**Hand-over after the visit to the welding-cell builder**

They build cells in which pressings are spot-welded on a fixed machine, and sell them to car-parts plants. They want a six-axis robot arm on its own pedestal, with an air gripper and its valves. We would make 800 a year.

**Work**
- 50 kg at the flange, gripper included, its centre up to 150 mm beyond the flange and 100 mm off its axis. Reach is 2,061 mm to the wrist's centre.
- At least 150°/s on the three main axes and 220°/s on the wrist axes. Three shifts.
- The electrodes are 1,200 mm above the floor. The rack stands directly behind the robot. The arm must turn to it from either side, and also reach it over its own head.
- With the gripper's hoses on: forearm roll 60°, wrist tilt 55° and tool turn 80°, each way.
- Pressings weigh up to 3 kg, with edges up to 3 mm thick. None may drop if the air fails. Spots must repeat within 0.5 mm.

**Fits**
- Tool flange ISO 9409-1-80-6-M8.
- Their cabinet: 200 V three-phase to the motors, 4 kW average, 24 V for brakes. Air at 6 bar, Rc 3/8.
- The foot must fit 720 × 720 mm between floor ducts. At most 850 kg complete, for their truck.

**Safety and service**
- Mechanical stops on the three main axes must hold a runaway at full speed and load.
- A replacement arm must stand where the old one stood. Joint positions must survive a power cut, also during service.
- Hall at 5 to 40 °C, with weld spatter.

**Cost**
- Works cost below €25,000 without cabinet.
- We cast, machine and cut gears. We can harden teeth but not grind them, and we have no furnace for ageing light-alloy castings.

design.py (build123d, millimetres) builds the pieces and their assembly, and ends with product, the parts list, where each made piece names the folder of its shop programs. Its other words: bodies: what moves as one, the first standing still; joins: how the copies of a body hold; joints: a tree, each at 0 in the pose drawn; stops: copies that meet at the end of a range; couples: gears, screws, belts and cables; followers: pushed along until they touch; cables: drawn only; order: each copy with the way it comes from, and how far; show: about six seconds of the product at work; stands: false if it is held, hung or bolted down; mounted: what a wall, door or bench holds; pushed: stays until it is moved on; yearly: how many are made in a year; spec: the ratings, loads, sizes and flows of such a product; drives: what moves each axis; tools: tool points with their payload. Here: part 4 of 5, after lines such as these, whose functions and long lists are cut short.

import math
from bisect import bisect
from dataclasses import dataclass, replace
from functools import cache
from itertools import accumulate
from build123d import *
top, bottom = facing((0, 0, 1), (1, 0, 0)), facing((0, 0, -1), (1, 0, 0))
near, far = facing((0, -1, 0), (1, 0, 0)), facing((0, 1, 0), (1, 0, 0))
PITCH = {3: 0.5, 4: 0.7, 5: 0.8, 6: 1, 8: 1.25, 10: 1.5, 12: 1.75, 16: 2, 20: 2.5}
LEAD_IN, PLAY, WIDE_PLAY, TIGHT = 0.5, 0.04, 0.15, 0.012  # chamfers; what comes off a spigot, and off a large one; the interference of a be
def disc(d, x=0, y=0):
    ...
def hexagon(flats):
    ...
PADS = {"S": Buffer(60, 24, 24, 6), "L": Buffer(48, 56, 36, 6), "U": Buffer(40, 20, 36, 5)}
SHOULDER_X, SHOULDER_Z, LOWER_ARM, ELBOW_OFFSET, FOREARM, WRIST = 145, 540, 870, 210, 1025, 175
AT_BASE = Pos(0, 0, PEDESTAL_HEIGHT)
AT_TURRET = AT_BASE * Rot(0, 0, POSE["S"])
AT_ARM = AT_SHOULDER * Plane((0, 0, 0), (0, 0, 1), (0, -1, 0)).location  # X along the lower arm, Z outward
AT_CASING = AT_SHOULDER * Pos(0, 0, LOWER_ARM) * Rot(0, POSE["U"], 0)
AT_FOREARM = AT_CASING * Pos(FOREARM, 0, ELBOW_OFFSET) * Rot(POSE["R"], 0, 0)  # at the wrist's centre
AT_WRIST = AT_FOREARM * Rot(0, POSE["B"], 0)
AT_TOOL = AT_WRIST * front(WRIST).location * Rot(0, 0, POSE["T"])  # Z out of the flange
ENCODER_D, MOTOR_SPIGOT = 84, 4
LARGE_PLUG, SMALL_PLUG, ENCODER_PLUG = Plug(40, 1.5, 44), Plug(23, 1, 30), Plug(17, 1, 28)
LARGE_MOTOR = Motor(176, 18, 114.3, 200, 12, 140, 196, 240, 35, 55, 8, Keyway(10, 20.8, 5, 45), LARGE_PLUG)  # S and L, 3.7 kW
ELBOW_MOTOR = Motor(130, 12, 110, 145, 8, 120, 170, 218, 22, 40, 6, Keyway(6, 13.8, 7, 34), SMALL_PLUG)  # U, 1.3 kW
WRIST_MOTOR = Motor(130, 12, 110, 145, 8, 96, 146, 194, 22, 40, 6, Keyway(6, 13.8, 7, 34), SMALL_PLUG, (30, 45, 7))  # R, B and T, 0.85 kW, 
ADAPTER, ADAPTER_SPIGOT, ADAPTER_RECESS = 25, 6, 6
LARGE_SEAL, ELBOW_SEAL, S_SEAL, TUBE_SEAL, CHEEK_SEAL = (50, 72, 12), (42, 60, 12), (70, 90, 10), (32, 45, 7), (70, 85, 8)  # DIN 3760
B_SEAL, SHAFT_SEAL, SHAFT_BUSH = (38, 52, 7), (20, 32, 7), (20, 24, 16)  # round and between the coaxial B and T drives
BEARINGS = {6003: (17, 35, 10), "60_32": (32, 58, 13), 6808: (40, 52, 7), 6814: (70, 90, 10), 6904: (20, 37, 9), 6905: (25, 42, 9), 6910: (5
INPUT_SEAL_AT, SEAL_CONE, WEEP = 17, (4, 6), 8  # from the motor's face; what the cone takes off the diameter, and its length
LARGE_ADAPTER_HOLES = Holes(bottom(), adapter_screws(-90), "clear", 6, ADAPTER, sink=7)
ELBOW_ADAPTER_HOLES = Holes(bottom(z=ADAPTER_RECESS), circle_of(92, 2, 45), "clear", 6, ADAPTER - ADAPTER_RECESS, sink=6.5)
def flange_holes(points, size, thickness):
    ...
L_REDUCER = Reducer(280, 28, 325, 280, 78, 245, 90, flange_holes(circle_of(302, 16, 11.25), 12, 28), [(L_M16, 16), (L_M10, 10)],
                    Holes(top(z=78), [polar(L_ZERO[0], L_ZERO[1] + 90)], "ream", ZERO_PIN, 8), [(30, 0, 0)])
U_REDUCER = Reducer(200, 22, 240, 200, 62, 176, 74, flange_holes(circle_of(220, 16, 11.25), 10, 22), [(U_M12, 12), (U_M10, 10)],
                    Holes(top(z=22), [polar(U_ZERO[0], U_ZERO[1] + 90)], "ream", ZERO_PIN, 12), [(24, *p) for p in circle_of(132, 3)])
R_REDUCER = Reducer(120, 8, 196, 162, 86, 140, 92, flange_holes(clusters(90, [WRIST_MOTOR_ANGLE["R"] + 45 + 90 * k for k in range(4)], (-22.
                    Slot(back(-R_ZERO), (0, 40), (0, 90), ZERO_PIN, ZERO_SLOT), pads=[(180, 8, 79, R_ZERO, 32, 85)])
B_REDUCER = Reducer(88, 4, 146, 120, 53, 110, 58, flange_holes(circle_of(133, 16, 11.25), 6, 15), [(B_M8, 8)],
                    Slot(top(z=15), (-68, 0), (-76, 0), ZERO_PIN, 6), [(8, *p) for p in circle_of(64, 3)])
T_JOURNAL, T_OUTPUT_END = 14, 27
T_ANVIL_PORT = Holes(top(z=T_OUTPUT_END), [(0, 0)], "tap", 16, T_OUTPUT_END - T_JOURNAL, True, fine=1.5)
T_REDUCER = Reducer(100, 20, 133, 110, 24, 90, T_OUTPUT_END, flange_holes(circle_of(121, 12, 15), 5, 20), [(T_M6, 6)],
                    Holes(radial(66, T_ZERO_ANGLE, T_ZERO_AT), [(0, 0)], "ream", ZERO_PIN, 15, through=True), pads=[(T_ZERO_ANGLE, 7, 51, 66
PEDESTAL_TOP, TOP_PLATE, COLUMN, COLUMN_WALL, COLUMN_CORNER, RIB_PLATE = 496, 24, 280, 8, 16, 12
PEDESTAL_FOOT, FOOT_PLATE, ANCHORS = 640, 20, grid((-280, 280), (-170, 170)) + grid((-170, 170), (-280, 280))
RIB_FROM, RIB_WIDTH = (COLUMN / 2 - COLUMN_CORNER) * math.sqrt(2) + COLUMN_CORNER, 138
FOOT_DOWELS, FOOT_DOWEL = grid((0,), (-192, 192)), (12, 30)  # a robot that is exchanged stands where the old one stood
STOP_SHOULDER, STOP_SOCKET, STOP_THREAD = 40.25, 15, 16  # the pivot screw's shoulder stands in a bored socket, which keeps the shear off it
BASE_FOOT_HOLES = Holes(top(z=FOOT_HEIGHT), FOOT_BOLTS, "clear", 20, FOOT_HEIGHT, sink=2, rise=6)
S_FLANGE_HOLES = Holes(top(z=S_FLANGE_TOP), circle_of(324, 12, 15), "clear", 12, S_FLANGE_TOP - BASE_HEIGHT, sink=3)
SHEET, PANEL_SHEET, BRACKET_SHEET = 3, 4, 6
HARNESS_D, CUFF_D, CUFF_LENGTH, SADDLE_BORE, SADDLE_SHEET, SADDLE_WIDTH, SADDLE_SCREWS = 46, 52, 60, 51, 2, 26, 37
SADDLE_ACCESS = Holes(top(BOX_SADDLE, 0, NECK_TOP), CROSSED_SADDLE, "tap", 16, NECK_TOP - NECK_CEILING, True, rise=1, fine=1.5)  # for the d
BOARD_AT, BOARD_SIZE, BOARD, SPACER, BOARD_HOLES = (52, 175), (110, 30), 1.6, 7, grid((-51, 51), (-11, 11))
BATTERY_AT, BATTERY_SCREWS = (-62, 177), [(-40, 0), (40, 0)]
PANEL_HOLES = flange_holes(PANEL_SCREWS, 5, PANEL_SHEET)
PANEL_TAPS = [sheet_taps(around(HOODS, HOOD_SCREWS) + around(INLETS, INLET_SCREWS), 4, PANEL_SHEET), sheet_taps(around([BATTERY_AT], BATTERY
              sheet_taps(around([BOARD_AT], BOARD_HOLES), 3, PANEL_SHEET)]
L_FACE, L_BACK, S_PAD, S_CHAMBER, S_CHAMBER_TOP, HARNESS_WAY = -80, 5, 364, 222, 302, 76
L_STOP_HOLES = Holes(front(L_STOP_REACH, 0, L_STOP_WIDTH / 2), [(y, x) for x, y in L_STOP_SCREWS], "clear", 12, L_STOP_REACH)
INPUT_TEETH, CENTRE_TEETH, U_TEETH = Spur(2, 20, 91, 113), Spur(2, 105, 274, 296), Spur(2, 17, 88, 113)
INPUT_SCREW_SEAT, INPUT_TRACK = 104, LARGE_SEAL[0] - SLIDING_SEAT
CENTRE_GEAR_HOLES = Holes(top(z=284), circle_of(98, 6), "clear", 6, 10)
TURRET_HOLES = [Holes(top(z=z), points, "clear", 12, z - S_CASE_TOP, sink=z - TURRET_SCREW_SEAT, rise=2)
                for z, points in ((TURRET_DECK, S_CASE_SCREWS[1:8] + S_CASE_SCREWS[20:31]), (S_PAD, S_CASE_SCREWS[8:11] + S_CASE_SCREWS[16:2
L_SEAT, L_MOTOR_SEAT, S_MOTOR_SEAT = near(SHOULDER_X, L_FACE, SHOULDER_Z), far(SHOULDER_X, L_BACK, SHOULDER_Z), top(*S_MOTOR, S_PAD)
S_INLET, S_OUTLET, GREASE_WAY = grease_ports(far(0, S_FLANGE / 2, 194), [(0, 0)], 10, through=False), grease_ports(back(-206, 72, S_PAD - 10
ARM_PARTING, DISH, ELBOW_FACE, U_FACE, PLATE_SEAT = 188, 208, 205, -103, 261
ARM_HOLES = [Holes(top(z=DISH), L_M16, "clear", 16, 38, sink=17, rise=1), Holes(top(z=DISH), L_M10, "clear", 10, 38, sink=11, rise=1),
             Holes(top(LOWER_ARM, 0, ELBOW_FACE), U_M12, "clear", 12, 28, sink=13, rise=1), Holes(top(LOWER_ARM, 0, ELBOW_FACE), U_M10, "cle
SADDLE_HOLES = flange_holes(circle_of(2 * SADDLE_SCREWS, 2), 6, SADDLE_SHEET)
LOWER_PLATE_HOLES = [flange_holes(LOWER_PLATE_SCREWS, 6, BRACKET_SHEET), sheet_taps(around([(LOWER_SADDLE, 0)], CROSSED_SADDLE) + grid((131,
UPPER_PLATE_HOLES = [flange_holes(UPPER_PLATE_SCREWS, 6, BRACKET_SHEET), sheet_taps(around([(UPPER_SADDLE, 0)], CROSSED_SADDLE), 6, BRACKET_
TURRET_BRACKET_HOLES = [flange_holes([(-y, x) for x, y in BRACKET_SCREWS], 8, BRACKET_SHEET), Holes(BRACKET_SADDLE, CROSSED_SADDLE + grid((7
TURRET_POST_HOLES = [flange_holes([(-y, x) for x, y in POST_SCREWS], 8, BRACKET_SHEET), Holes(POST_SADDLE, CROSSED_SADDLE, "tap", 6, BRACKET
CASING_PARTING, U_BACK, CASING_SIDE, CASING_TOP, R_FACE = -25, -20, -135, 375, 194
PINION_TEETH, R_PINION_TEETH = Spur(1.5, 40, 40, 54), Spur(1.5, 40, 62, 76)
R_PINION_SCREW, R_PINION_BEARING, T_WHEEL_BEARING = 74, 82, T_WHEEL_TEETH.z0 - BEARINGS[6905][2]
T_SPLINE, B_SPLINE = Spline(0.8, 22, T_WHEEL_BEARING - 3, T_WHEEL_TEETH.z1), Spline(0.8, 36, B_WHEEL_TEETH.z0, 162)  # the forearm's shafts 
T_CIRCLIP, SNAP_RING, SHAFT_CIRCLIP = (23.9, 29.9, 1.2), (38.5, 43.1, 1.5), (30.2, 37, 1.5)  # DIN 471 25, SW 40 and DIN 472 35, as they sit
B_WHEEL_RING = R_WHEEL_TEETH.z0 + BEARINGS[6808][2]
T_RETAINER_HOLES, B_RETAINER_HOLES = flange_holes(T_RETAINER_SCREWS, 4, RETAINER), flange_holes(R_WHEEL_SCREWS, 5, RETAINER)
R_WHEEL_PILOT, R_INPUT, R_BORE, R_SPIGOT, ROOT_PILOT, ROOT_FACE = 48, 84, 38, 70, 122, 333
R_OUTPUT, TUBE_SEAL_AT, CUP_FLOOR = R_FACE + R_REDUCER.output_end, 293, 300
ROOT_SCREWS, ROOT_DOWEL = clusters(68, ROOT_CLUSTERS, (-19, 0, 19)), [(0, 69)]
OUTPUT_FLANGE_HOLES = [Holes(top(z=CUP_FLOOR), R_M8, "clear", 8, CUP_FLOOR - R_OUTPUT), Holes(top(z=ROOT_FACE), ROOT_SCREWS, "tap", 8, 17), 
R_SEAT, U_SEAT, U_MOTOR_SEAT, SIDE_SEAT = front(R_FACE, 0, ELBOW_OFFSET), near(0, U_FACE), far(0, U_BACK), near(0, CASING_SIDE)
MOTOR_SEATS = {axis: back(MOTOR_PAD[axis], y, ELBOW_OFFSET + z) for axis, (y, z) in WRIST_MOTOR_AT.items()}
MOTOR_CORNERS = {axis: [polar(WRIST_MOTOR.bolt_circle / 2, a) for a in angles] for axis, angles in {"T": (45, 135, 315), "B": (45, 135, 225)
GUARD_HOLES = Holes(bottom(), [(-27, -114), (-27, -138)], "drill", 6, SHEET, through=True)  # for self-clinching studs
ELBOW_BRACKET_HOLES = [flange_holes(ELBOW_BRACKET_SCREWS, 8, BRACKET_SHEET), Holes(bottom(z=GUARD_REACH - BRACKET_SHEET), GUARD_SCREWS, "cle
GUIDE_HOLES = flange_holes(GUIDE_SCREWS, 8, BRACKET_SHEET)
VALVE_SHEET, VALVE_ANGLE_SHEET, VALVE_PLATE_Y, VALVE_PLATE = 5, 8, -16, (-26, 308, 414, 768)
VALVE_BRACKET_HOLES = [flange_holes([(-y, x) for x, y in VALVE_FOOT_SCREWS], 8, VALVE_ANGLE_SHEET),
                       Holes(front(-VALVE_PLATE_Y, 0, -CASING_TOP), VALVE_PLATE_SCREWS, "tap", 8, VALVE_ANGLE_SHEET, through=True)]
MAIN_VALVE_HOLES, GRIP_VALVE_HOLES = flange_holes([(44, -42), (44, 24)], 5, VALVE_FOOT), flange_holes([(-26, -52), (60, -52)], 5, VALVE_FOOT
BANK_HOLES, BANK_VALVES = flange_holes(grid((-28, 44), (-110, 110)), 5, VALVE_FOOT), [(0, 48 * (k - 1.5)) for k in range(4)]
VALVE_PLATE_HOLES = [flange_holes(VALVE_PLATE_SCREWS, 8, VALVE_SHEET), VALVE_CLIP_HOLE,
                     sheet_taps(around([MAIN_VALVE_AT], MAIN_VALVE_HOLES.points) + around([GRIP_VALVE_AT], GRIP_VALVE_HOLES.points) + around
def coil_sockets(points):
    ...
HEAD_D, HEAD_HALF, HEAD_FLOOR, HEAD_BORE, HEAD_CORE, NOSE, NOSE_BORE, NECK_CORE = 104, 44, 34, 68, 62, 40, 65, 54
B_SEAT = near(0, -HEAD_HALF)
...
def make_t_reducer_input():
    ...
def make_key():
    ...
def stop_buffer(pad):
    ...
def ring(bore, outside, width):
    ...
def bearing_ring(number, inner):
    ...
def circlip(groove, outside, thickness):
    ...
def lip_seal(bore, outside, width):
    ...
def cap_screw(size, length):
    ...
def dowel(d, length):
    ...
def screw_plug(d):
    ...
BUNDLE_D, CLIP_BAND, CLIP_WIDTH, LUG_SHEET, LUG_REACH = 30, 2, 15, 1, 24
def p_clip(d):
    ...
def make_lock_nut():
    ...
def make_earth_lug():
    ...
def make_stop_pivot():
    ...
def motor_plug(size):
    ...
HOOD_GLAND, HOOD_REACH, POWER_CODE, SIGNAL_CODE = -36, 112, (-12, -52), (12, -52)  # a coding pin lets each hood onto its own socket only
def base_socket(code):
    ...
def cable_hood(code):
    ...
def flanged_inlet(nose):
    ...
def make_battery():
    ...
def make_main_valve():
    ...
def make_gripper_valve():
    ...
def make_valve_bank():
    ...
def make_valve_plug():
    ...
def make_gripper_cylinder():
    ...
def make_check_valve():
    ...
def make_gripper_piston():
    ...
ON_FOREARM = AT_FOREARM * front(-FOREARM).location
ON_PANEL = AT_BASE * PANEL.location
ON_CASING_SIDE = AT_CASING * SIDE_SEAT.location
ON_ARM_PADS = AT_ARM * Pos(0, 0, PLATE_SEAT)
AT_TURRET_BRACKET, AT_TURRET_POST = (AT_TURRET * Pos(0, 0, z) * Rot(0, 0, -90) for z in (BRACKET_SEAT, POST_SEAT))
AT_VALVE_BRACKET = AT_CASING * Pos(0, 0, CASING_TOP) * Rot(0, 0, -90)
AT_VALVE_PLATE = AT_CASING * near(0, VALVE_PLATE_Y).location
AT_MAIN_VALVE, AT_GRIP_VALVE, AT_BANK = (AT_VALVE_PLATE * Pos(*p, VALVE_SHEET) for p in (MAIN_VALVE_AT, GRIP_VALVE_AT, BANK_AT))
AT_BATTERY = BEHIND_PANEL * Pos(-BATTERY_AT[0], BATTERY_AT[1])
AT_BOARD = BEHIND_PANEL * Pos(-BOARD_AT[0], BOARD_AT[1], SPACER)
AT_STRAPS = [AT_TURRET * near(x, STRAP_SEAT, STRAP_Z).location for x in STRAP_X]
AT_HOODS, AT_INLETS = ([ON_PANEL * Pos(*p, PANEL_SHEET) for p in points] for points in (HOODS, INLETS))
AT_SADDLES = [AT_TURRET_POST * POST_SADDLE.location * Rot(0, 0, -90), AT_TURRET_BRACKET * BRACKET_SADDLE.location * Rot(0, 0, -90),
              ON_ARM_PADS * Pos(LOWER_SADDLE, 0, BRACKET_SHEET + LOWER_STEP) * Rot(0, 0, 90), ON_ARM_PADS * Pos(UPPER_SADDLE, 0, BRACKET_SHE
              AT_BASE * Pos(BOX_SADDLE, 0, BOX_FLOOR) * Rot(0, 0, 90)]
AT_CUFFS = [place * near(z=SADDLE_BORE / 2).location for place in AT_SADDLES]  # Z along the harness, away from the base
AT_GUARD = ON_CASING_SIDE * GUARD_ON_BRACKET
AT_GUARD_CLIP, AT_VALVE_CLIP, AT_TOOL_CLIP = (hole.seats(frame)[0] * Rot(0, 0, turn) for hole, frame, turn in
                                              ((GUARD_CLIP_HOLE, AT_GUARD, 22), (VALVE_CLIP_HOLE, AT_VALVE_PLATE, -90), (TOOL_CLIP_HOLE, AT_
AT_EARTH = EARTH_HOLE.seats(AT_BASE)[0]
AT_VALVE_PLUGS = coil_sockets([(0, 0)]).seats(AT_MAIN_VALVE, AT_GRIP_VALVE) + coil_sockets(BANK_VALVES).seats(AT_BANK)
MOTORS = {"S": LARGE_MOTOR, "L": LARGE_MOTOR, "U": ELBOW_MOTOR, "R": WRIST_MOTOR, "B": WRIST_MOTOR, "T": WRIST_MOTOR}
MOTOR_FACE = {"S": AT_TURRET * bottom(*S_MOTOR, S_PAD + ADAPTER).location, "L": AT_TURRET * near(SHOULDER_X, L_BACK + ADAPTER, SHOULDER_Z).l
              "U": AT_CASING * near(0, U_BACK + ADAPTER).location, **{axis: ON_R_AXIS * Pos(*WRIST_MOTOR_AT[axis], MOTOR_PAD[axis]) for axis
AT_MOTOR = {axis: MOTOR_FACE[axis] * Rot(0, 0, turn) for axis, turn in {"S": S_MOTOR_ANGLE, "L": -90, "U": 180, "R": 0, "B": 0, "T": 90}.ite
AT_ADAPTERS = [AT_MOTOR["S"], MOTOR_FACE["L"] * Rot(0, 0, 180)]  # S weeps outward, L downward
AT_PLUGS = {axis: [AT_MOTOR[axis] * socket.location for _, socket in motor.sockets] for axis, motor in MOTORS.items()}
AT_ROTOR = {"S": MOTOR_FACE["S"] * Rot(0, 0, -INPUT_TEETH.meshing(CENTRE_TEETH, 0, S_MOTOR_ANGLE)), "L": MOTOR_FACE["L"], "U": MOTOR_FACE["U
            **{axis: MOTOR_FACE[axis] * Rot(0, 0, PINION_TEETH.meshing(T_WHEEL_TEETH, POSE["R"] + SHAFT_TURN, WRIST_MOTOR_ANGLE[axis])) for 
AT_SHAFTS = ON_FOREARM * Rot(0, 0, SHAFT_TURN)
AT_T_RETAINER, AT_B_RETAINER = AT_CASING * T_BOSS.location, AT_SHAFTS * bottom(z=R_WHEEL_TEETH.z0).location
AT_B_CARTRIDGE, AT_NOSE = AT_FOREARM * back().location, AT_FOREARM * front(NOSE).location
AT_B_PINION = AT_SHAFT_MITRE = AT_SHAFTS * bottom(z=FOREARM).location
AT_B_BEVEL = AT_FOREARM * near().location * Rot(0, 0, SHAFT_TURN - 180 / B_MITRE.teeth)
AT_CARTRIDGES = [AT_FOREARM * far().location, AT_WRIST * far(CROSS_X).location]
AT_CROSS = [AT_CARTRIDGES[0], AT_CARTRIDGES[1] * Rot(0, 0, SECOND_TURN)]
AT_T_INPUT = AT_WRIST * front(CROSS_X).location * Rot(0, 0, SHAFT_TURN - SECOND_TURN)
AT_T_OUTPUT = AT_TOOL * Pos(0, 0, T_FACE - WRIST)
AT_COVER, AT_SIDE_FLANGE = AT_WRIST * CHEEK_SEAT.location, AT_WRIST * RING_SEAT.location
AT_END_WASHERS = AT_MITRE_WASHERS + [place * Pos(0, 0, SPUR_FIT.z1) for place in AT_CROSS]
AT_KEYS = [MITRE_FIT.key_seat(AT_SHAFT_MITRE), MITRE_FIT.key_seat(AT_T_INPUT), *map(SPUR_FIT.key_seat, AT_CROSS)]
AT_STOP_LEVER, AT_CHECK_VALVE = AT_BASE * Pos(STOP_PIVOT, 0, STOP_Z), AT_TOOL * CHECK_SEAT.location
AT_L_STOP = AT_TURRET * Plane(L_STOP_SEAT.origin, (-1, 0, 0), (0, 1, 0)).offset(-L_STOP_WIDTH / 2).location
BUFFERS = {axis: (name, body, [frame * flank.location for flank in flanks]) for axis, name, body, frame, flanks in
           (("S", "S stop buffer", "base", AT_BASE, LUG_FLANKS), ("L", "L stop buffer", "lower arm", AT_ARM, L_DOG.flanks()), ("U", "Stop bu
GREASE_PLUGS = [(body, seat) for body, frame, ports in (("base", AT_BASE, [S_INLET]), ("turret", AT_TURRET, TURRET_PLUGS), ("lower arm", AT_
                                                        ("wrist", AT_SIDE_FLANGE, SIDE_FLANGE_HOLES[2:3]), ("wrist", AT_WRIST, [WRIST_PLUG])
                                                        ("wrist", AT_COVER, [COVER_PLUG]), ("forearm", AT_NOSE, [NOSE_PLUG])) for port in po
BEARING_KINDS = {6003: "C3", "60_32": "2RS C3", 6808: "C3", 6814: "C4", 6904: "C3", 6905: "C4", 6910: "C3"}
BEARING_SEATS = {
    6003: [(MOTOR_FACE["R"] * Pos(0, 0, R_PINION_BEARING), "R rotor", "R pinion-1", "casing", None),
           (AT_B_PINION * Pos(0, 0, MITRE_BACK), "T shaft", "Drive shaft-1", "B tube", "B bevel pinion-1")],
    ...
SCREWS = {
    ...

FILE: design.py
    "Connector plate screw": (5, 12, "base", PANEL_HOLES.seats(ON_PANEL)),
    "Earth screw": (6, 12, "base", [AT_EARTH * Pos(0, 0, LUG_SHEET)]),
    "Base saddle screw": (6, 10, "base", SADDLE_HOLES.seats(AT_SADDLES[4])),
    "Connector screw": (4, 8, "base", PANEL_TAPS[0].seats(ON_PANEL, lift=4)),
    "Battery screw": (4, 8, "base", flange_holes(BATTERY_SCREWS, 4, 4).seats(AT_BATTERY)),
    "Board screw": (3, 12, "base", flange_holes(BOARD_HOLES, 3, BOARD).seats(AT_BOARD)),
    "S reducer screw": (12, 45, "base", S_FLANGE_HOLES.seats(AT_BASE)),
    "Centre gear screw": (6, 20, "S input", CENTRE_GEAR_HOLES.seats(AT_TURRET)),
    "Turret screw": (12, 80, "turret", [seat for holes in TURRET_HOLES for seat in holes.seats(AT_TURRET)]),
    "S adapter screw": (6, 30, "turret", LARGE_ADAPTER_HOLES.seats(AT_ADAPTERS[0])),
    "S motor screw": (12, 65, "turret", LARGE_MOTOR.holes.seats(AT_MOTOR["S"])),
    "S gear screw, thread lock": (8, 65, "S rotor", [AT_ROTOR["S"] * Pos(0, 0, INPUT_SCREW_SEAT)]),
    "L reducer screw": (12, 55, "turret", L_REDUCER.case_holes.seats(AT_TURRET * L_SEAT.location)),
    "L adapter screw": (6, 30, "turret", LARGE_ADAPTER_HOLES.seats(AT_ADAPTERS[1])),
    "L motor screw": (12, 65, "turret", LARGE_MOTOR.holes.seats(AT_MOTOR["L"])),
    "L gear screw, thread lock": (8, 65, "L rotor", [AT_ROTOR["L"] * Pos(0, 0, INPUT_SCREW_SEAT)]),
    "L stop screw": (12, 85, "turret", L_STOP_HOLES.seats(AT_L_STOP)),
    **{f"{axis} buffer screw, thread lock": (PADS[axis].screw, 2 * PADS[axis].screw, body, PADS[axis].hole.seats(*seats)) for axis, (_, body, seats) in BUFFERS.items()},
    "Strap screw": (6, 16, "turret", STRAP_HOLES.seats(*AT_STRAPS)),
    "Turret bracket screw": (8, 20, "turret", TURRET_BRACKET_HOLES[0].seats(AT_TURRET_BRACKET) + TURRET_POST_HOLES[0].seats(AT_TURRET_POST)),
    "Post saddle screw": (6, 10, "turret", SADDLE_HOLES.seats(AT_SADDLES[0])),
    "Bracket saddle screw": (6, 10, "turret", SADDLE_HOLES.seats(AT_SADDLES[1])),
    "Shoulder screw M16": (16, 45, "lower arm", ARM_HOLES[0].seats(AT_ARM)),
    "Shoulder screw M10": (10, 40, "lower arm", ARM_HOLES[1].seats(AT_ARM)),
    "Elbow screw M12": (12, 30, "lower arm", ARM_HOLES[2].seats(AT_ARM)),
    "Elbow screw M10": (10, 30, "lower arm", ARM_HOLES[3].seats(AT_ARM)),
    "Harness plate screw": (6, 16, "lower arm", LOWER_PLATE_HOLES[0].seats(ON_ARM_PADS) + UPPER_PLATE_HOLES[0].seats(ON_ARM_PADS)),
    "Arm saddle screw": (6, 10, "lower arm", SADDLE_HOLES.seats(*AT_SADDLES[2:4])),
    "U reducer screw": (10, 40, "casing", U_REDUCER.case_holes.seats(AT_CASING * U_SEAT.location)),
    "U adapter screw": (6, 30, "casing", ELBOW_ADAPTER_HOLES.seats(MOTOR_FACE["U"])),
    "U motor screw": (8, 55, "casing", ELBOW_MOTOR.holes.seats(AT_MOTOR["U"])),
    "U gear screw, thread lock": (6, 90, "U rotor", [AT_ROTOR["U"] * Pos(0, 0, U_TEETH.z1)]),
    "R reducer screw": (6, 35, "casing", R_REDUCER.case_holes.seats(AT_CASING * R_SEAT.location)),
    "R gear screw": (5, 25, "R input", B_RETAINER_HOLES.seats(AT_B_RETAINER)),
    "T retainer screw, thread lock": (4, 10, "casing", T_RETAINER_HOLES.seats(AT_T_RETAINER)),
    "R pinion screw, thread lock": (6, 50, "R rotor", [AT_ROTOR["R"] * Pos(0, 0, R_PINION_SCREW)]),
    **{f"{axis} pinion screw, thread lock": (6, 30, f"{axis} rotor", [AT_ROTOR[axis] * Pos(0, 0, PINION_TEETH.z1)]) for axis in "BT"},
    **{f"{axis} motor screw": (8, 25, "casing", flange_holes(MOTOR_CORNERS[axis], 8, WRIST_MOTOR.flange).seats(AT_CASING * MOTOR_SEATS[axis].location)) for axis in "RBT"},
    "Elbow bracket screw": (8, 20, "casing", ELBOW_BRACKET_HOLES[0].seats(ON_CASING_SIDE) + GUIDE_HOLES.seats(ON_CASING_SIDE)),
    "Guard clip screw": (6, 16, "casing", [AT_GUARD_CLIP * bottom(z=-SHEET).location]),
    "Hose clip screw": (6, 16, "casing", [AT_VALVE_CLIP * Pos(0, 0, CLIP_BAND)]),
    "Valve bracket screw": (8, 20, "casing", VALVE_BRACKET_HOLES[0].seats(AT_VALVE_BRACKET)),
    "Valve plate screw": (8, 16, "casing", VALVE_PLATE_HOLES[0].seats(AT_VALVE_PLATE)),
    "Valve screw": (5, 25, "casing", MAIN_VALVE_HOLES.seats(AT_MAIN_VALVE) + GRIP_VALVE_HOLES.seats(AT_GRIP_VALVE) + BANK_HOLES.seats(AT_BANK)),
    "Output flange screw": (8, 25, "forearm", OUTPUT_FLANGE_HOLES[0].seats(ON_FOREARM)),
    "Forearm screw": (8, 85, "forearm", ROOT_SEATS.seats(ON_FOREARM, lift=ROOT_WASHER[2])),
    "B reducer screw": (6, 25, "forearm", B_REDUCER.case_holes.seats(AT_FOREARM * B_SEAT.location)),
    "Cartridge screw, thread lock": (5, 16, "forearm", NECK_HOLES.seats(AT_FOREARM)),
    "Nose cover screw": (4, 12, "forearm", NOSE_HOLES.seats(AT_NOSE)),
    "B bevel screw": (5, 16, "B input", B_BEVEL_HOLES.seats(AT_B_BEVEL)),
    "First housing screw": (5, 25, "forearm", CARTRIDGE_HOLES.seats(AT_CARTRIDGES[0])),
    "Second housing screw": (5, 16, "wrist", SECOND_CARTRIDGE_HOLES.seats(AT_CARTRIDGES[1])),
    **{f"{name} end screw, thread lock": (6, 12, body, [place * Pos(0, 0, END_WASHER[2])])
       for name, body, place in zip(("T shaft", "T input", "First", "Second"), ("T shaft", "T input", "first cross shaft", "second cross shaft"), AT_END_WASHERS)},
    "Cover screw": (5, 25, "wrist", COVER_HOLES.seats(AT_COVER)),
    "Side flange inner screw": (8, 20, "wrist", SIDE_FLANGE_HOLES[0].seats(AT_SIDE_FLANGE)),
    "Side flange outer screw": (8, 25, "wrist", SIDE_FLANGE_HOLES[1].seats(AT_SIDE_FLANGE)),
    "T reducer screw": (5, 30, "wrist", T_REDUCER.case_holes.seats(AT_WRIST * T_SEAT.location)),
    "Tool flange screw": (6, 16, "flange", TOOL_FLANGE_HOLES[0].seats(AT_TOOL)),
    "Gripper screw": (8, 25, "flange", TOOL_PLATE_HOLES[0].seats(AT_TOOL)),
    "Cylinder screw": (8, 45, "flange", CYLINDER_HOLES.seats(AT_TOOL)),
    "Fixed jaw screw": (8, 55, "flange", BAR_HOLES[0].seats(AT_TOOL)),
    "Check valve screw": (5, 35, "flange", CHECK_HOLES.seats(AT_CHECK_VALVE)),
    "Tool clip screw": (6, 12, "flange", [AT_TOOL_CLIP * Pos(0, 0, CLIP_BAND)]),
    "Moving jaw screw": (6, 20, "jaw", JAW_HOLES.seats(AT_TOOL))}

# Conical spring washers, JIS B 1251 2H, drawn flat, lock the screws that clamp sheet. The forearm's screws have hardened flat washers; those under the other long screws are left off
SPRING_WASHER = {5: (5.3, 8.5, 0.85), 6: (6.4, 10, 1), 8: (8.4, 13, 1.4)}
SPRUNG = ["Connector plate screw", "Earth screw", "Base saddle screw", "Strap screw", "Turret bracket screw", "Post saddle screw", "Bracket saddle screw", "Harness plate screw",
          "Arm saddle screw", "Elbow bracket screw", "Valve bracket screw", "Valve plate screw", "Tool clip screw"]
WASHER_SEATS = {size: [(name, seat) for name in SPRUNG if SCREWS[name][0] == size for seat in SCREWS[name][3]] for size in SPRING_WASHER}


def screws(name):
    size, length, _, seats = SCREWS[name]
    return [seat * Pos(0, 0, SPRING_WASHER[size][2] if name in SPRUNG else 0) * cap_screw(size, length) for seat in seats]


def spring_washers(size):
    return placed(ring(*SPRING_WASHER[size]), *[seat for _, seat in WASHER_SEATS[size]])


def placed(piece, *places):
    return [place * piece for place in places]


def bearing_rings(number, inner):
    return placed(bearing_ring(number, inner), *[seat[0] for seat in BEARING_SEATS[number]])


if __name__ == "__main__":
    assembly = Compound(children=[
        Location() * make_pedestal_foot(),  # Pedestal foot-1
        Pos(0, 0, FOOT_PLATE) * make_pedestal_column(),  # Pedestal column-1
        *placed(make_pedestal_rib(), *[Rot(0, 0, 45 + 90 * k) * near(RIB_FROM, RIB_PLATE / 2, FOOT_PLATE).location for k in range(4)]),  # Pedestal rib
        AT_BASE * Pos(0, 0, -TOP_PLATE) * make_pedestal_top(),  # Pedestal top-1
        *placed(dowel(*FOOT_DOWEL), *[AT_BASE * Pos(*p, -FOOT_DOWEL[1] / 2) for p in FOOT_DOWELS]),  # Foot dowel
        AT_BASE * make_base(),  # Base-1
        *placed(ring(21, 37, 3), *BASE_FOOT_HOLES.seats(AT_BASE)),  # Foot washer
        AT_STOP_LEVER * make_stop_lever(),  # Stop lever-1
        AT_STOP_LEVER * Pos(0, 0, -STOP_SOCKET) * make_stop_pivot(),  # Stop pivot-1
        *placed(stop_buffer(PADS["S"]), *BUFFERS["S"][2]),  # S stop buffer
        *placed(stop_buffer(PADS["L"]), *BUFFERS["L"][2]),  # L stop buffer
        *placed(stop_buffer(PADS["U"]), *BUFFERS["U"][2]),  # Stop buffer
        *placed(screw_plug(SADDLE_ACCESS.size), *SADDLE_ACCESS.seats(AT_BASE), *T_ANVIL_PORT.seats(AT_T_OUTPUT)),  # Access plug
        ON_PANEL * make_connector_plate(),  # Connector plate-1
        AT_HOODS[0] * base_socket(POWER_CODE),  # Power socket-1
        AT_HOODS[1] * base_socket(SIGNAL_CODE),  # Signal socket-1
        AT_HOODS[0] * cable_hood(POWER_CODE),  # Power hood-1
        AT_HOODS[1] * cable_hood(SIGNAL_CODE),  # Signal hood-1
        AT_INLETS[0] * flanged_inlet(hexagon(24).cut(disc(15))),  # Air inlet-1
        AT_INLETS[1] * flanged_inlet(disc(30)),  # User socket-1
        AT_EARTH * make_earth_lug(),  # Earth lug-1
        AT_BATTERY * make_battery(),  # Encoder battery-1
        *placed(ring(3.2, 6, SPACER), *[AT_BOARD * Pos(*p, -SPACER) for p in BOARD_HOLES]),  # Board spacer
        AT_BOARD * make_backup_board(),  # Backup board-1
        AT_BASE * make_s_reducer_carrier(),  # S reducer carrier-1
        AT_TURRET * make_s_reducer_case(),  # S reducer case-1
        AT_TURRET * Pos(0, 0, O_RINGS["S"].z) * o_ring(O_RINGS["S"]),  # S O-ring-1
        AT_TURRET * make_s_reducer_input(),  # S reducer input-1
        AT_TURRET * make_centre_gear(),  # Centre gear-1
        AT_TURRET * make_turret(),  # Turret-1
        AT_TURRET * bottom(z=S_CHAMBER_TOP + S_SEAL[2]).location * lip_seal(*S_SEAL),  # S tube seal-1
        AT_L_STOP * make_l_stop(),  # L stop-1
        *placed(make_motor_adapter(), *AT_ADAPTERS),  # Motor adapter
        *placed(lip_seal(*LARGE_SEAL), *[MOTOR_FACE[axis] * Pos(0, 0, INPUT_SEAL_AT) for axis in "SL"]),  # Input seal
        *placed(stator(LARGE_MOTOR), AT_MOTOR["S"], AT_MOTOR["L"]),  # Large motor stator
        *placed(rotor(LARGE_MOTOR), AT_ROTOR["S"], AT_ROTOR["L"]),  # Large motor rotor
        *placed(make_input_gear(), AT_ROTOR["S"], AT_ROTOR["L"]),  # Input gear
        *placed(make_turret_strap(), *AT_STRAPS),  # Turret strap
        AT_TURRET_POST * make_turret_post(),  # Turret post-1
        AT_TURRET_BRACKET * make_turret_bracket(),  # Turret bracket-1
        *placed(make_saddle(), *AT_SADDLES),  # Saddle
        *placed(ring(HARNESS_D, CUFF_D, CUFF_LENGTH), *[place * Pos(0, 0, -CUFF_LENGTH / 2) for place in AT_CUFFS]),  # Harness cuff
        AT_TURRET * L_SEAT.location * reducer_case(L_REDUCER),  # L reducer case-1
        AT_TURRET * L_SEAT.location * Pos(0, 0, O_RINGS["L"].z) * o_ring(O_RINGS["L"]),  # L O-ring-1
        AT_ARM * Pos(0, 0, -L_FACE) * reducer_output(L_REDUCER, *first_stage_room(INPUT_TEETH, L_FACE - L_BACK - ADAPTER)),  # L reducer output-1
        AT_ROTOR["L"] * reducer_first_stage(INPUT_TEETH),  # L reducer input-1
        AT_ARM * make_lower_arm(),  # Lower arm-1
        ON_ARM_PADS * make_lower_harness_plate(),  # Lower harness plate-1
        ON_ARM_PADS * make_upper_harness_plate(),  # Upper harness plate-1
        AT_ARM * Pos(LOWER_ARM, 0, -U_FACE) * reducer_output(U_REDUCER, *first_stage_room(U_TEETH, U_FACE - U_BACK - ADAPTER)),  # U reducer output-1
        AT_CASING * U_SEAT.location * reducer_case(U_REDUCER),  # U reducer case-1
        AT_CASING * U_SEAT.location * Pos(0, 0, O_RINGS["U"].z) * o_ring(O_RINGS["U"]),  # U O-ring-1
        AT_ROTOR["U"] * reducer_first_stage(U_TEETH),  # U reducer input-1
        AT_CASING * make_casing(),  # Casing-1
        MOTOR_FACE["U"] * make_u_motor_adapter(),  # U motor adapter-1
        MOTOR_FACE["U"] * Pos(0, 0, INPUT_SEAL_AT) * lip_seal(*ELBOW_SEAL),  # U input seal-1
        AT_MOTOR["U"] * stator(ELBOW_MOTOR),  # U motor stator-1
        AT_ROTOR["U"] * rotor(ELBOW_MOTOR),  # U motor rotor-1
        AT_ROTOR["U"] * make_u_input_gear(),  # U input gear-1
        *placed(stator(WRIST_MOTOR), *[AT_MOTOR[axis] for axis in "RBT"]),  # Wrist motor stator
        *placed(rotor(WRIST_MOTOR), *[AT_ROTOR[axis] for axis in "RBT"]),  # Wrist motor rotor
        *placed(lip_seal(*WRIST_MOTOR.seal), *[MOTOR_FACE[axis] * Pos(0, 0, MOTOR_SPIGOT - WRIST_MOTOR.seal[2]) for axis in "RBT"]),  # Wrist motor seal
        *placed(motor_plug(LARGE_PLUG), *[AT_PLUGS[axis][0] for axis in "SL"]),  # Large motor plug
        *placed(motor_plug(SMALL_PLUG), *[AT_PLUGS[axis][0] for axis in "URBT"]),  # Motor plug
        *placed(motor_plug(ENCODER_PLUG), *[AT_PLUGS[axis][1] for axis in MOTORS]),  # Encoder plug

        AT_ROTOR["R"] * make_r_pinion(),  # R pinion-1
        AT_ROTOR["R"] * Pos(0, 0, R_PINION_BEARING + 10) * circlip(16.2, 21, 1),  # R pinion circlip-1
        *placed(make_wrist_pinion(), AT_ROTOR["B"], AT_ROTOR["T"]),  # Wrist pinion
        AT_SHAFTS * make_r_gear(),  # R gear-1
        AT_SHAFTS * make_b_gear(),  # B gear-1
        AT_SHAFTS * make_t_gear(),  # T gear-1
        AT_B_RETAINER * make_b_retainer(),  # B retainer-1
        AT_T_RETAINER * make_t_retainer(),  # T retainer-1
        AT_SHAFTS * Pos(0, 0, B_WHEEL_RING) * circlip(*SNAP_RING),  # B gear circlip-1
        AT_SHAFTS * bottom(z=T_WHEEL_BEARING).location * circlip(*T_CIRCLIP),  # T gear circlip-1
        AT_CASING * R_SEAT.location * reducer_case(R_REDUCER),  # R reducer case-1
        ON_FOREARM * Pos(0, 0, R_FACE) * reducer_output(R_REDUCER, *journal(R_INPUT, 60, room=GAP / 2), nose=R_SPIGOT),  # R reducer output-1
        AT_SHAFTS * make_r_reducer_input(),  # R reducer input-1
        ON_CASING_SIDE * make_elbow_bracket(),  # Elbow bracket-1
        AT_GUARD * make_harness_guard(),  # Harness guard-1
        *placed(dowel(6, 18), *GUARD_HOLES.seats(AT_GUARD, lift=-SHEET)),  # Guard stud
        *placed(p_clip(HARNESS_D), AT_GUARD_CLIP, AT_TOOL_CLIP),  # Harness clip
        AT_VALVE_CLIP * p_clip(BUNDLE_D),  # Hose clip-1
        *placed(make_lock_nut(), *ELBOW_BRACKET_HOLES[1].seats(ON_CASING_SIDE), AT_GUARD_CLIP * Pos(0, 0, CLIP_BAND), AT_VALVE_CLIP * bottom(z=-VALVE_SHEET).location),  # Lock nut
        ON_CASING_SIDE * make_harness_guide(),  # Harness guide-1
        AT_VALVE_BRACKET * make_valve_bracket(),  # Valve bracket-1
        AT_VALVE_PLATE * make_valve_plate(),  # Valve plate-1
        AT_MAIN_VALVE * make_main_valve(),  # Main valve-1
        AT_GRIP_VALVE * make_gripper_valve(),  # Gripper valve-1
        AT_BANK * make_valve_bank(),  # Valve bank-1
        *placed(make_valve_plug(), *AT_VALVE_PLUGS),  # Valve plug
        ON_FOREARM * make_output_flange(),  # Output flange-1
        ON_FOREARM * bottom(z=CUP_FLOOR).location * lip_seal(*TUBE_SEAL),  # Drive tube seal-1
        ON_FOREARM * Pos(*ROOT_DOWEL[0], ROOT_FACE - 8) * dowel(6, 16),  # Forearm dowel-1
        AT_FOREARM * make_forearm(),  # Forearm-1
        *placed(ring(*ROOT_WASHER), *ROOT_SEATS.seats(ON_FOREARM)),  # Forearm washer
        ON_FOREARM * make_tube_bearing_housing(),  # Tube bearing housing-1
        AT_NOSE * make_nose_cover(),  # Nose cover-1
        AT_NOSE * Pos(0, 0, O_RINGS["Nose"].z) * o_ring(O_RINGS["Nose"]),  # Nose O-ring-1
        AT_B_CARTRIDGE * make_b_pinion_cartridge(),  # B pinion cartridge-1
        AT_B_CARTRIDGE * Pos(0, 0, O_RINGS["Cartridge"].z) * o_ring(O_RINGS["Cartridge"]),  # Cartridge O-ring-1
        AT_B_CARTRIDGE * Pos(0, 0, B_CARTRIDGE_END) * ring(48, B_CARTRIDGE_D - 0.2, SHIM),  # Cartridge shim-1
        AT_B_CARTRIDGE * bottom(z=B_CARTRIDGE_END).location * lip_seal(*B_SEAL),  # B pinion seal-1
        AT_SHAFTS * make_drive_tube(),  # Drive tube-1
        AT_SHAFTS * make_drive_shaft(),  # Drive shaft-1
        AT_B_PINION * make_b_bevel_pinion(),  # B bevel pinion-1
        AT_B_PINION * Pos(0, 0, B_PINION_RING - SHIM) * ring(40.1, 43.5, SHIM),  # B bearing shim-1
        AT_B_PINION * Pos(0, 0, B_PINION_RING) * circlip(*SNAP_RING),  # B pinion circlip-1
        AT_B_PINION * bottom(z=MITRE_BACK).location * circlip(*SHAFT_CIRCLIP),  # Shaft bearing circlip-1
        AT_B_PINION * bottom(z=B_PINION_SPLINE.z0).location * lip_seal(*SHAFT_SEAL),  # Drive shaft seal-1
        AT_SHAFTS * Pos(0, 0, B_SPLINE.z0) * ring(SHAFT_BUSH[0] + 2 * PLAY, *SHAFT_BUSH[1:]),  # Drive shaft bush-1
        AT_B_BEVEL * make_b_bevel_gear(),  # B bevel gear-1
        AT_B_BEVEL * Pos(0, 0, HEAD_HALF - SHIM) * make_shim(),  # Shim-1
        AT_B_BEVEL * make_b_reducer_input(),  # B reducer input-1
        AT_FOREARM * B_SEAT.location * reducer_case(B_REDUCER),  # B reducer case-1
        AT_WRIST * B_SEAT.location * reducer_output(B_REDUCER, *journal(B_INPUT, 36, room=GAP / 2)),  # B reducer output-1
        *placed(make_mitre_gear(), AT_SHAFT_MITRE, AT_T_INPUT),  # Mitre gear
        *placed(make_cross_pinion(), *AT_CROSS),  # Cross pinion
        *placed(make_key(), *AT_KEYS),  # Gear key
        *placed(ring(MITRE_FIT.d + 0.1, 20, SHIM), *[place * Pos(0, 0, MITRE_FIT.z1) for place in (AT_SHAFT_MITRE, AT_T_INPUT)]),  # Mitre shim
        *placed(ring(20.1, 25, SHIM), *[place * Pos(0, 0, HEAD_FLOOR - SHIM) for place in AT_CROSS]),  # Pinion shim
        AT_CARTRIDGES[0] * make_bearing_housing(),  # Bearing housing-1
        AT_CARTRIDGES[1] * make_second_bearing_housing(),  # Second bearing housing-1
        *placed(make_bearing_spacer(), *AT_CROSS),  # Bearing spacer
        AT_CROSS[0] * make_first_spur_gear(),  # First spur gear-1
        AT_CROSS[1] * make_second_spur_gear(),  # Second spur gear-1
        *placed(ring(*END_WASHER), *AT_END_WASHERS),  # End washer
        AT_WRIST * make_wrist_housing(),  # Wrist housing-1
        AT_COVER * Pos(0, 0, -18.5) * lip_seal(*CHEEK_SEAL),  # Cheek seal-1
        AT_COVER * make_gear_cover(),  # Gear cover-1
        AT_SIDE_FLANGE * make_side_flange(),  # Side flange-1
        AT_T_INPUT * make_t_reducer_input(),  # T reducer input-1
        AT_WRIST * T_SEAT.location * reducer_case(T_REDUCER),  # T reducer case-1
        AT_T_OUTPUT * reducer_output(T_REDUCER, *journal(T_INPUT, T_JOURNAL, room=GAP / 2)),  # T reducer output-1
        AT_TOOL * make_tool_flange(),  # Tool flange-1
        AT_TOOL * Pos(*TOOL_PIN[0], -8) * dowel(8, 16),  # Tool dowel-1
        AT_TOOL * make_gripper_plate(),  # Gripper plate-1
        *placed(dowel(*GRIPPER_DOWEL), *[AT_TOOL * Pos(*p, -DOWEL_PROUD) for p in GRIPPER_DOWELS]),  # Gripper dowel
        AT_CHECK_VALVE * make_check_valve(),  # Check valve-1
        AT_TOOL * make_gripper_cylinder(),  # Gripper cylinder-1
        AT_TOOL * make_gripper_piston(),  # Gripper piston-1
        AT_TOOL * make_moving_jaw(),  # Moving jaw-1
        AT_TOOL * make_fixed_jaw(),  # Fixed jaw-1
        *placed(screw_plug(10), *[seat for _, seat in GREASE_PLUGS]),  # Grease plug
        *bearing_rings(6003, inner=True),  # Bearing 6003 inner
        *bearing_rings(6003, inner=False),  # Bearing 6003 outer
        *bearing_rings(6808, inner=True),  # Bearing 6808 inner
        *bearing_rings(6808, inner=False),  # Bearing 6808 outer
        *bearing_rings(6814, inner=True),  # Bearing 6814 inner
        *bearing_rings(6814, inner=False),  # Bearing 6814 outer
        *bearing_rings(6904, inner=True),  # Bearing 6904 inner
        *bearing_rings(6904, inner=False),  # Bearing 6904 outer
        *bearing_rings(6905, inner=True),  # Bearing 6905 inner
        *bearing_rings(6905, inner=False),  # Bearing 6905 outer
        *bearing_rings(6910, inner=True),  # Bearing 6910 inner
        *bearing_rings(6910, inner=False),  # Bearing 6910 outer
        *bearing_rings("60_32", inner=True),  # Bearing 60_32 inner
        *bearing_rings("60_32", inner=False),  # Bearing 60_32 outer
        *spring_washers(5),  # Spring washer M5
        *spring_washers(6),  # Spring washer M6
        *spring_washers(8),  # Spring washer M8
        *screws("Foot screw"),  # Foot screw
        *screws("Base saddle screw"),  # Base saddle screw
        *screws("Earth screw"),  # Earth screw
        *screws("Connector plate screw"),  # Connector plate screw
        *screws("Connector screw"),  # Connector screw
        *screws("Battery screw"),  # Battery screw
        *screws("Board screw"),  # Board screw
        *screws("S reducer screw"),  # S reducer screw
        *screws("Centre gear screw"),  # Centre gear screw
        *screws("Turret screw"),  # Turret screw
        *screws("S adapter screw"),  # S adapter screw
        *screws("S motor screw"),  # S motor screw
        *screws("S gear screw, thread lock"),  # S gear screw, thread lock
        *screws("L reducer screw"),  # L reducer screw
        *screws("L adapter screw"),  # L adapter screw
        *screws("L motor screw"),  # L motor screw
        *screws("L gear screw, thread lock"),  # L gear screw, thread lock
        *screws("Strap screw"),  # Strap screw
        *screws("L stop screw"),  # L stop screw
        *screws("S buffer screw, thread lock"),  # S buffer screw, thread lock
        *screws("L buffer screw, thread lock"),  # L buffer screw, thread lock
        *screws("U buffer screw, thread lock"),  # U buffer screw, thread lock
        *screws("Turret bracket screw"),  # Turret bracket screw
        *screws("Post saddle screw"),  # Post saddle screw
        *screws("Bracket saddle screw"),  # Bracket saddle screw
        *screws("Shoulder screw M16"),  # Shoulder screw M16
        *screws("Shoulder screw M10"),  # Shoulder screw M10
        *screws("Elbow screw M12"),  # Elbow screw M12
        *screws("Elbow screw M10"),  # Elbow screw M10
        *screws("Harness plate screw"),  # Harness plate screw
        *screws("Arm saddle screw"),  # Arm saddle screw
        *screws("U reducer screw"),  # U reducer screw
        *screws("U adapter screw"),  # U adapter screw
        *screws("U motor screw"),  # U motor screw
        *screws("U gear screw, thread lock"),  # U gear screw, thread lock
        *screws("R reducer screw"),  # R reducer screw
        *screws("R gear screw"),  # R gear screw
        *screws("T retainer screw, thread lock"),  # T retainer screw, thread lock
        *screws("R pinion screw, thread lock"),  # R pinion screw, thread lock
        *screws("B pinion screw, thread lock"),  # B pinion screw, thread lock
        *screws("T pinion screw, thread lock"),  # T pinion screw, thread lock
        *screws("R motor screw"),  # R motor screw
        *screws("B motor screw"),  # B motor screw
        *screws("T motor screw"),  # T motor screw
        *screws("Elbow bracket screw"),  # Elbow bracket screw
        *screws("Guard clip screw"),  # Guard clip screw
        *screws("Hose clip screw"),  # Hose clip screw
        *screws("Valve bracket screw"),  # Valve bracket screw
        *screws("Valve plate screw"),  # Valve plate screw
        *screws("Valve screw"),  # Valve screw
        *screws("Output flange screw"),  # Output flange screw
        *screws("Forearm screw"),  # Forearm screw
        *screws("B reducer screw"),  # B reducer screw
        *screws("Cartridge screw, thread lock"),  # Cartridge screw, thread lock
        *screws("Nose cover screw"),  # Nose cover screw
        *screws("B bevel screw"),  # B bevel screw
        *screws("First housing screw"),  # First housing screw
        *screws("Second housing screw"),  # Second housing screw
        *screws("T shaft end screw, thread lock"),  # T shaft end screw, thread lock
        *screws("T input end screw, thread lock"),  # T input end screw, thread lock
        *screws("First end screw, thread lock"),  # First end screw, thread lock
        *screws("Second end screw, thread lock"),  # Second end screw, thread lock
        *screws("Cover screw"),  # Cover screw
        *screws("Side flange inner screw"),  # Side flange inner screw
        *screws("Side flange outer screw"),  # Side flange outer screw
        *screws("T reducer screw"),  # T reducer screw
        *screws("Tool flange screw"),  # Tool flange screw
        *screws("Gripper screw"),  # Gripper screw
        *screws("Cylinder screw"),  # Cylinder screw
        *screws("Fixed jaw screw"),  # Fixed jaw screw
        *screws("Tool clip screw"),  # Tool clip screw
        *screws("Check valve screw"),  # Check valve screw
        *screws("Moving jaw screw"),  # Moving jaw screw
    ])

# ---------------------------------------------------------------- the product

BLUE, CREAM, BLACK = "#1f64c8 paint", "#e4dcc4 paint", "#1e1e20 paint"
GEAR_STEEL, STEEL, ALLOY, CAST_ALLOY = "case-hardening steel 16MnCr5", "mild steel S235", "aluminium 6061-T6", "aluminium A356"
MADE = [
    (STEEL, CREAM, ["Pedestal foot", "Pedestal column", "Pedestal rib", "Pedestal top"]),
    ("cast iron", BLUE, ["Base"]), ("ductile iron", BLUE, ["Turret", "Lower arm"]),
    (CAST_ALLOY, BLUE, ["Casing", "Forearm", "Wrist housing", "Gear cover"]),
    (ALLOY, BLUE, ["Motor adapter", "U motor adapter", "Side flange", "Nose cover"]),
    (GEAR_STEEL, "steel", ["Centre gear", "Input gear", "U input gear", "R pinion", "Wrist pinion", "R gear", "B gear", "T gear", "B bevel pinion", "B bevel gear",
                           "Mitre gear", "Cross pinion", "First spur gear", "Second spur gear"]),
    ("steel C45", "steel", ["Drive tube", "Drive shaft", "Bearing housing", "Second bearing housing", "B pinion cartridge", "Bearing spacer"]),
    ("steel C45", BLUE, ["Output flange", "L stop"]), ("steel C45", "blackened steel", ["Tool flange"]),
    (STEEL, BLACK, ["Turret post", "Turret bracket", "Lower harness plate", "Upper harness plate"]), (STEEL, "blackened steel", ["Turret strap", "T retainer", "B retainer"]),
    ("alloy steel 42CrMo4", "zinc steel", ["Stop lever"]), (STEEL, "zinc steel", ["Connector plate", "Saddle", "Elbow bracket", "Harness guard", "Harness guide", "Valve bracket"]),
    ("stainless steel 304", "stainless steel", ["Shim"]), ("aluminium 5052-H32", "aluminium", ["Valve plate"]),
    (ALLOY, "aluminium", ["Tube bearing housing", "Gripper plate", "Fixed jaw", "Moving jaw"])]


def bought(name, finish, grams, *holes, material="steel", threads=()):
    return {"bought": name, "finish": finish, "material": material, "grams": grams, "threads": [*threads, *[t for h in holes for t in h.threads()]]}


def thread(male, d, pitch, z0, z1, plane=Plane.XY):
    return {"male": male, "d": d, "pitch": pitch, "from": list(plane.offset(z0).origin), "to": list(plane.offset(z1).origin)}


def servo(piece, motor, rating, grams):
    name = f"AC servo motor 200 V {rating} and 17-bit absolute encoder"
    return {f"{piece} stator": bought(name, BLACK, 0.75 * grams, threads=[thread(True, plug.d, plug.pitch, 4, -6, socket) for plug, socket in motor.sockets]),
            f"{piece} rotor": bought(name, "steel", 0.25 * grams, motor.end_hole)}


RATIO = {"S": 25, "L": 147, "U": 151, "R": 51, "B": 50, "T": 53}  # of the reducers


def reducer_name(axis):
    return f"{'hollow ' * (axis in 'SR')}cycloidal reducer {RATIO[axis]}:1 with angular-contact main bearings and seal, {axis} axis"


def reducer(axis, unit, grams, input_grams, *input_holes):
    name = reducer_name(axis)
    return {f"{axis} reducer case": bought(name, BLUE, 0.35 * grams), f"{axis} reducer output": bought(name, "steel", 0.65 * grams - input_grams, *unit.output_holes),
            f"{axis} reducer input": bought(name, "steel", input_grams, *input_holes)}


def seal(sizes, rubber="NBR"):
    """FKM where the lip runs faster than 6 m/s."""
    return bought(f"radial lip seal DIN 3760 %g x %g x %g {rubber}" % sizes, "black rubber", 30, material=f"rubber {rubber}")


def connector(plug, rating, grams):
    return bought(f"keyed circular connector M{plug.d}, {rating}", "black plastic", grams, material="aluminium", threads=[thread(False, plug.d, plug.pitch, -4, 4)])


HEAVY_CONNECTORS = {kind: f"coded heavy-duty connector size 24 B, housing and latched hood, {inserts}"
                    for kind, inserts in (("Power", "690 V, modules of 6 x 70 A and 12 x 40 A, with earth"), ("Signal", "250 V, 72 x 10 A"))}
AIR_CYLINDER = "twin-rod air cylinder, bore 50, stroke 10, 6 bar"
pieces = {
    **{name: {"folder": name.lower().replace(" ", "_"), "material": material, "finish": finish} for material, finish, names in MADE for name in names},
    "Backup board": {"folder": "backup_board", "material": "FR4", "finish": "green plastic"},
    **servo("Large motor", LARGE_MOTOR, "3.7 kW 23.5 N m with 24 V brake 44 N m", 24000),
    **servo("U motor", ELBOW_MOTOR, "1.3 kW 8.3 N m with 24 V brake 19.6 N m", 9500),
    **servo("Wrist motor", WRIST_MOTOR, "0.85 kW 5.4 N m with 24 V brake 12.7 N m", 7500),
    "S reducer carrier": bought(reducer_name("S"), BLUE, 38000, S_INLET), "S reducer case": bought(reducer_name("S"), BLUE, 11000, S_CASE_HOLES),
    "S reducer input": bought(reducer_name("S"), "steel", 2500, S_INPUT_HOLES),
    **reducer("L", L_REDUCER, 44000, 650), **reducer("U", U_REDUCER, 19000, 500), **reducer("R", R_REDUCER, 12000, 2400, R_INPUT_HOLES),
    **reducer("B", B_REDUCER, 4500, 450, B_INPUT_HOLES), **reducer("T", T_REDUCER, 3500, 150, T_INPUT_HOLE),
    "S tube seal": seal(S_SEAL), "Input seal": seal(LARGE_SEAL, "FKM"), "U input seal": seal(ELBOW_SEAL, "FKM"), "Drive tube seal": seal(TUBE_SEAL), "Cheek seal": seal(CHEEK_SEAL),
    "Wrist motor seal": seal(WRIST_MOTOR.seal, "FKM"), "Drive shaft seal": seal(SHAFT_SEAL), "B pinion seal": seal(B_SEAL),
    "Drive shaft bush": bought("sintered bronze bush ISO 2795 %g x %g x %g" % SHAFT_BUSH, "bronze", 15, material="sintered bronze"),
    **{f"{name} O-ring": {"bought": f"ORING {size.bore:g}x{size.cord:g}"} for name, size in O_RINGS.items()},
    **{f"Bearing {number} {side}": bought(f"ball bearing {number} {BEARING_KINDS[number]} %g x %g x %g".replace("_", "/") % sizes, "steel", round((sizes[1] ** 2 - sizes[0] ** 2) * sizes[2] / 470))
       for number, sizes in BEARINGS.items() for side in ("inner", "outer")},
    **{f"{name} circlip": {**bought(kind, "blackened steel", grams, material="spring steel"), "flexible": True} for name, kind, grams in (
        ("R pinion", "circlip DIN 471 17 x 1", 1), ("T gear", "circlip DIN 471 25 x 1.2", 2), ("Shaft bearing", "circlip DIN 472 35 x 1.5", 3.5),
        ("B pinion", "snap ring clip SW 40 x 1.5", 3), ("B gear", "snap ring clip SW 40 x 1.5", 3))},
    "Cartridge shim": bought("shim washer DIN 988 48 x 60 x 0.5", "steel", 4), "B bearing shim": bought("shim washer 40 x 43.5 x 0.5", "steel", 0.9),
    "Gear key": bought("parallel key DIN 6885-3 A 5 x 3 x 10", "steel", 1), "Mitre shim": bought("shim washer 14 x 20 x 0.5", "steel", 0.6), "Pinion shim": bought("shim washer 20 x 25 x 0.5", "steel", 0.7),
    "Foot dowel": {"bought": "ISO2338 %gx%g" % FOOT_DOWEL}, "Gripper dowel": {"bought": "ISO2338 %gx%g" % GRIPPER_DOWEL}, "Forearm washer": bought("hardened washer ISO 7092 M8 300 HV", BLUE, 1.5),
    **{BUFFERS[axis][0]: bought(f"polyurethane buffer 95 Shore A on a steel backing, {pad.length} x {pad.width} x {pad.height}", "black rubber", grams, material="TPU")
       for (axis, pad), grams in zip(PADS.items(), (66, 165, 46))},
    "Access plug": bought("taper screw plug DIN 906 M16x1.5", BLUE, 11, threads=[thread(True, SADDLE_ACCESS.size, SADDLE_ACCESS.pitch, 0, -8)]),
    "Foot washer": {"bought": "ISO7089 M20"}, "End washer": bought("large washer DIN 440 M6", "steel", 5), "Forearm dowel": {"bought": "ISO2338 6x16"}, "Tool dowel": {"bought": "ISO2338 8x16"},
    "Stop pivot": bought("shoulder screw ISO 7379 20 x 40, M16", "steel", 200, threads=[thread(True, STOP_THREAD, PITCH[STOP_THREAD], 0, -22)]),
    "Grease plug": bought("taper screw plug DIN 906 M10x1", BLUE, 4, threads=[thread(True, 10, 1, 0, -8)]),
    **{f"Spring washer M{size}": bought(f"conical lock washer JIS B 1251 2H M{size}", "blackened steel", round((d * d - bore * bore) * t / 162, 1)) for size, (bore, d, t) in SPRING_WASHER.items()},
    "Guard stud": {"bought": "STUD M6x18"}, "Lock nut": {"bought": "ISO7040 M6"},
    "Harness cuff": bought("slit rubber cable sleeve 46 x 52 x 60", "black rubber", 38, material="rubber CR"),
    "Harness clip": bought("rubber-lined cable clamp (P-clip) DIN 3016, 46 mm", "zinc steel", 35), "Hose clip": bought("rubber-lined cable clamp (P-clip) DIN 3016, 30 mm", "zinc steel", 25),
    "Earth lug": bought("ring terminal DIN 46234 6-10 for the earth wire", "zinc steel", 3, material="copper"),
    **{f"{kind} {half}": bought(name, "#b9b9b4 paint", grams, material="aluminium") for kind, name in HEAVY_CONNECTORS.items() for half, grams in (("socket", 350), ("hood", 450))},
    "Air inlet": bought("flanged air fitting Rc 3/8", "zinc steel", 120), "User socket": bought("circular connector, 24 poles, with its cable plug", "zinc steel", 80),
    "Large motor plug": connector(LARGE_PLUG, "630 V 75 A, with earth and two brake poles", 260), "Motor plug": connector(SMALL_PLUG, "630 V 30 A, with earth and two brake poles", 80),
    "Encoder plug": connector(ENCODER_PLUG, "9 signal poles, 60 V 3 A", 40),
    "Encoder battery": bought("lithium primary pack 3.6 V 8 Ah for encoder backup, in its holder", "black plastic", 110, material="ABS"),
    "Board spacer": bought("nylon spacer 3.2 x 6 x 7", "white plastic", 0.2, material="PA6"),
    "Main valve": bought("5/2 solenoid valve 24 V 2 W Rc 3/8 on its subplate", "#d6d3c8 paint", 850, coil_sockets([(0, 0)]), material="aluminium"),
    "Gripper valve": bought("5/2 solenoid valve 24 V 2 W Rc 1/4 on its subplate, with silencers", "#d6d3c8 paint", 700, coil_sockets([(0, 0)]), material="aluminium"),
    "Valve bank": bought("manifold of four 5/2 solenoid valves 24 V 2 W", "#a9a9a6 paint", 2600, coil_sockets(BANK_VALVES), material="aluminium"),
    "Valve plug": bought("valve connector EN 175301-803 A", "#38383a plastic", 25, material="PA6", threads=[thread(True, 3, PITCH[3], 0, -6)]),
    "Check valve": bought("double pilot-operated check valve 10 bar with pressure switch 24 V, flanged on O-rings", "aluminium", 140, material="aluminium"),
    "Gripper cylinder": bought(AIR_CYLINDER, "aluminium", 1300, CHECK_TAPS, material="aluminium"), "Gripper piston": bought(AIR_CYLINDER, "steel", 200, ROD_HOLES),
    **{name: {"bought": f"ISO4762 M{size}x{length}", "finish": "blackened steel"} for name, (size, length, _, _) in SCREWS.items()}}
for name in ("S reducer screw", "Turret screw", "L reducer screw", "U reducer screw", "R reducer screw", "Shoulder screw M16", "Shoulder screw M10", "Elbow screw M12", "Elbow screw M10",
             "L stop screw", "Forearm screw", "Side flange inner screw", "Side flange outer screw", "T reducer screw", "Cover screw"):
    pieces[name]["finish"] = BLUE  # painted over with the arm


def copies(name, count):
    return [f"{name}-{k + 1}" for k in range(count)]


def firsts(*names):
    return [name if name[-1].isdigit() and "-" in name[-3:] or name[0] == "@" else f"{name}-1" for name in names]


def washers_of(screw):
    size = SCREWS[screw][0]
    return [f"Spring washer M{size}-{k}" for k, (name, _) in enumerate(WASHER_SEATS.get(size, []), 1) if name == screw]


bodies = {
    "base": [],
    "stop lever": firsts("Stop lever"),
    "turret": firsts("S reducer case", "S O-ring", "Turret", "S tube seal", "Turret post", "Turret bracket", "L reducer case", "L O-ring", *copies("Motor adapter", 2), *copies("Input seal", 2),
                     *copies("Large motor stator", 2), *copies("Turret strap", 2), *copies("Saddle", 2), *copies("Harness cuff", 2), *copies("Large motor plug", 2), *copies("Encoder plug", 2), "L stop"),
    "lower arm": firsts("L reducer output", "Lower arm", "Lower harness plate", "Upper harness plate", "U reducer output", "Saddle-3", "Saddle-4", "Harness cuff-3", "Harness cuff-4"),
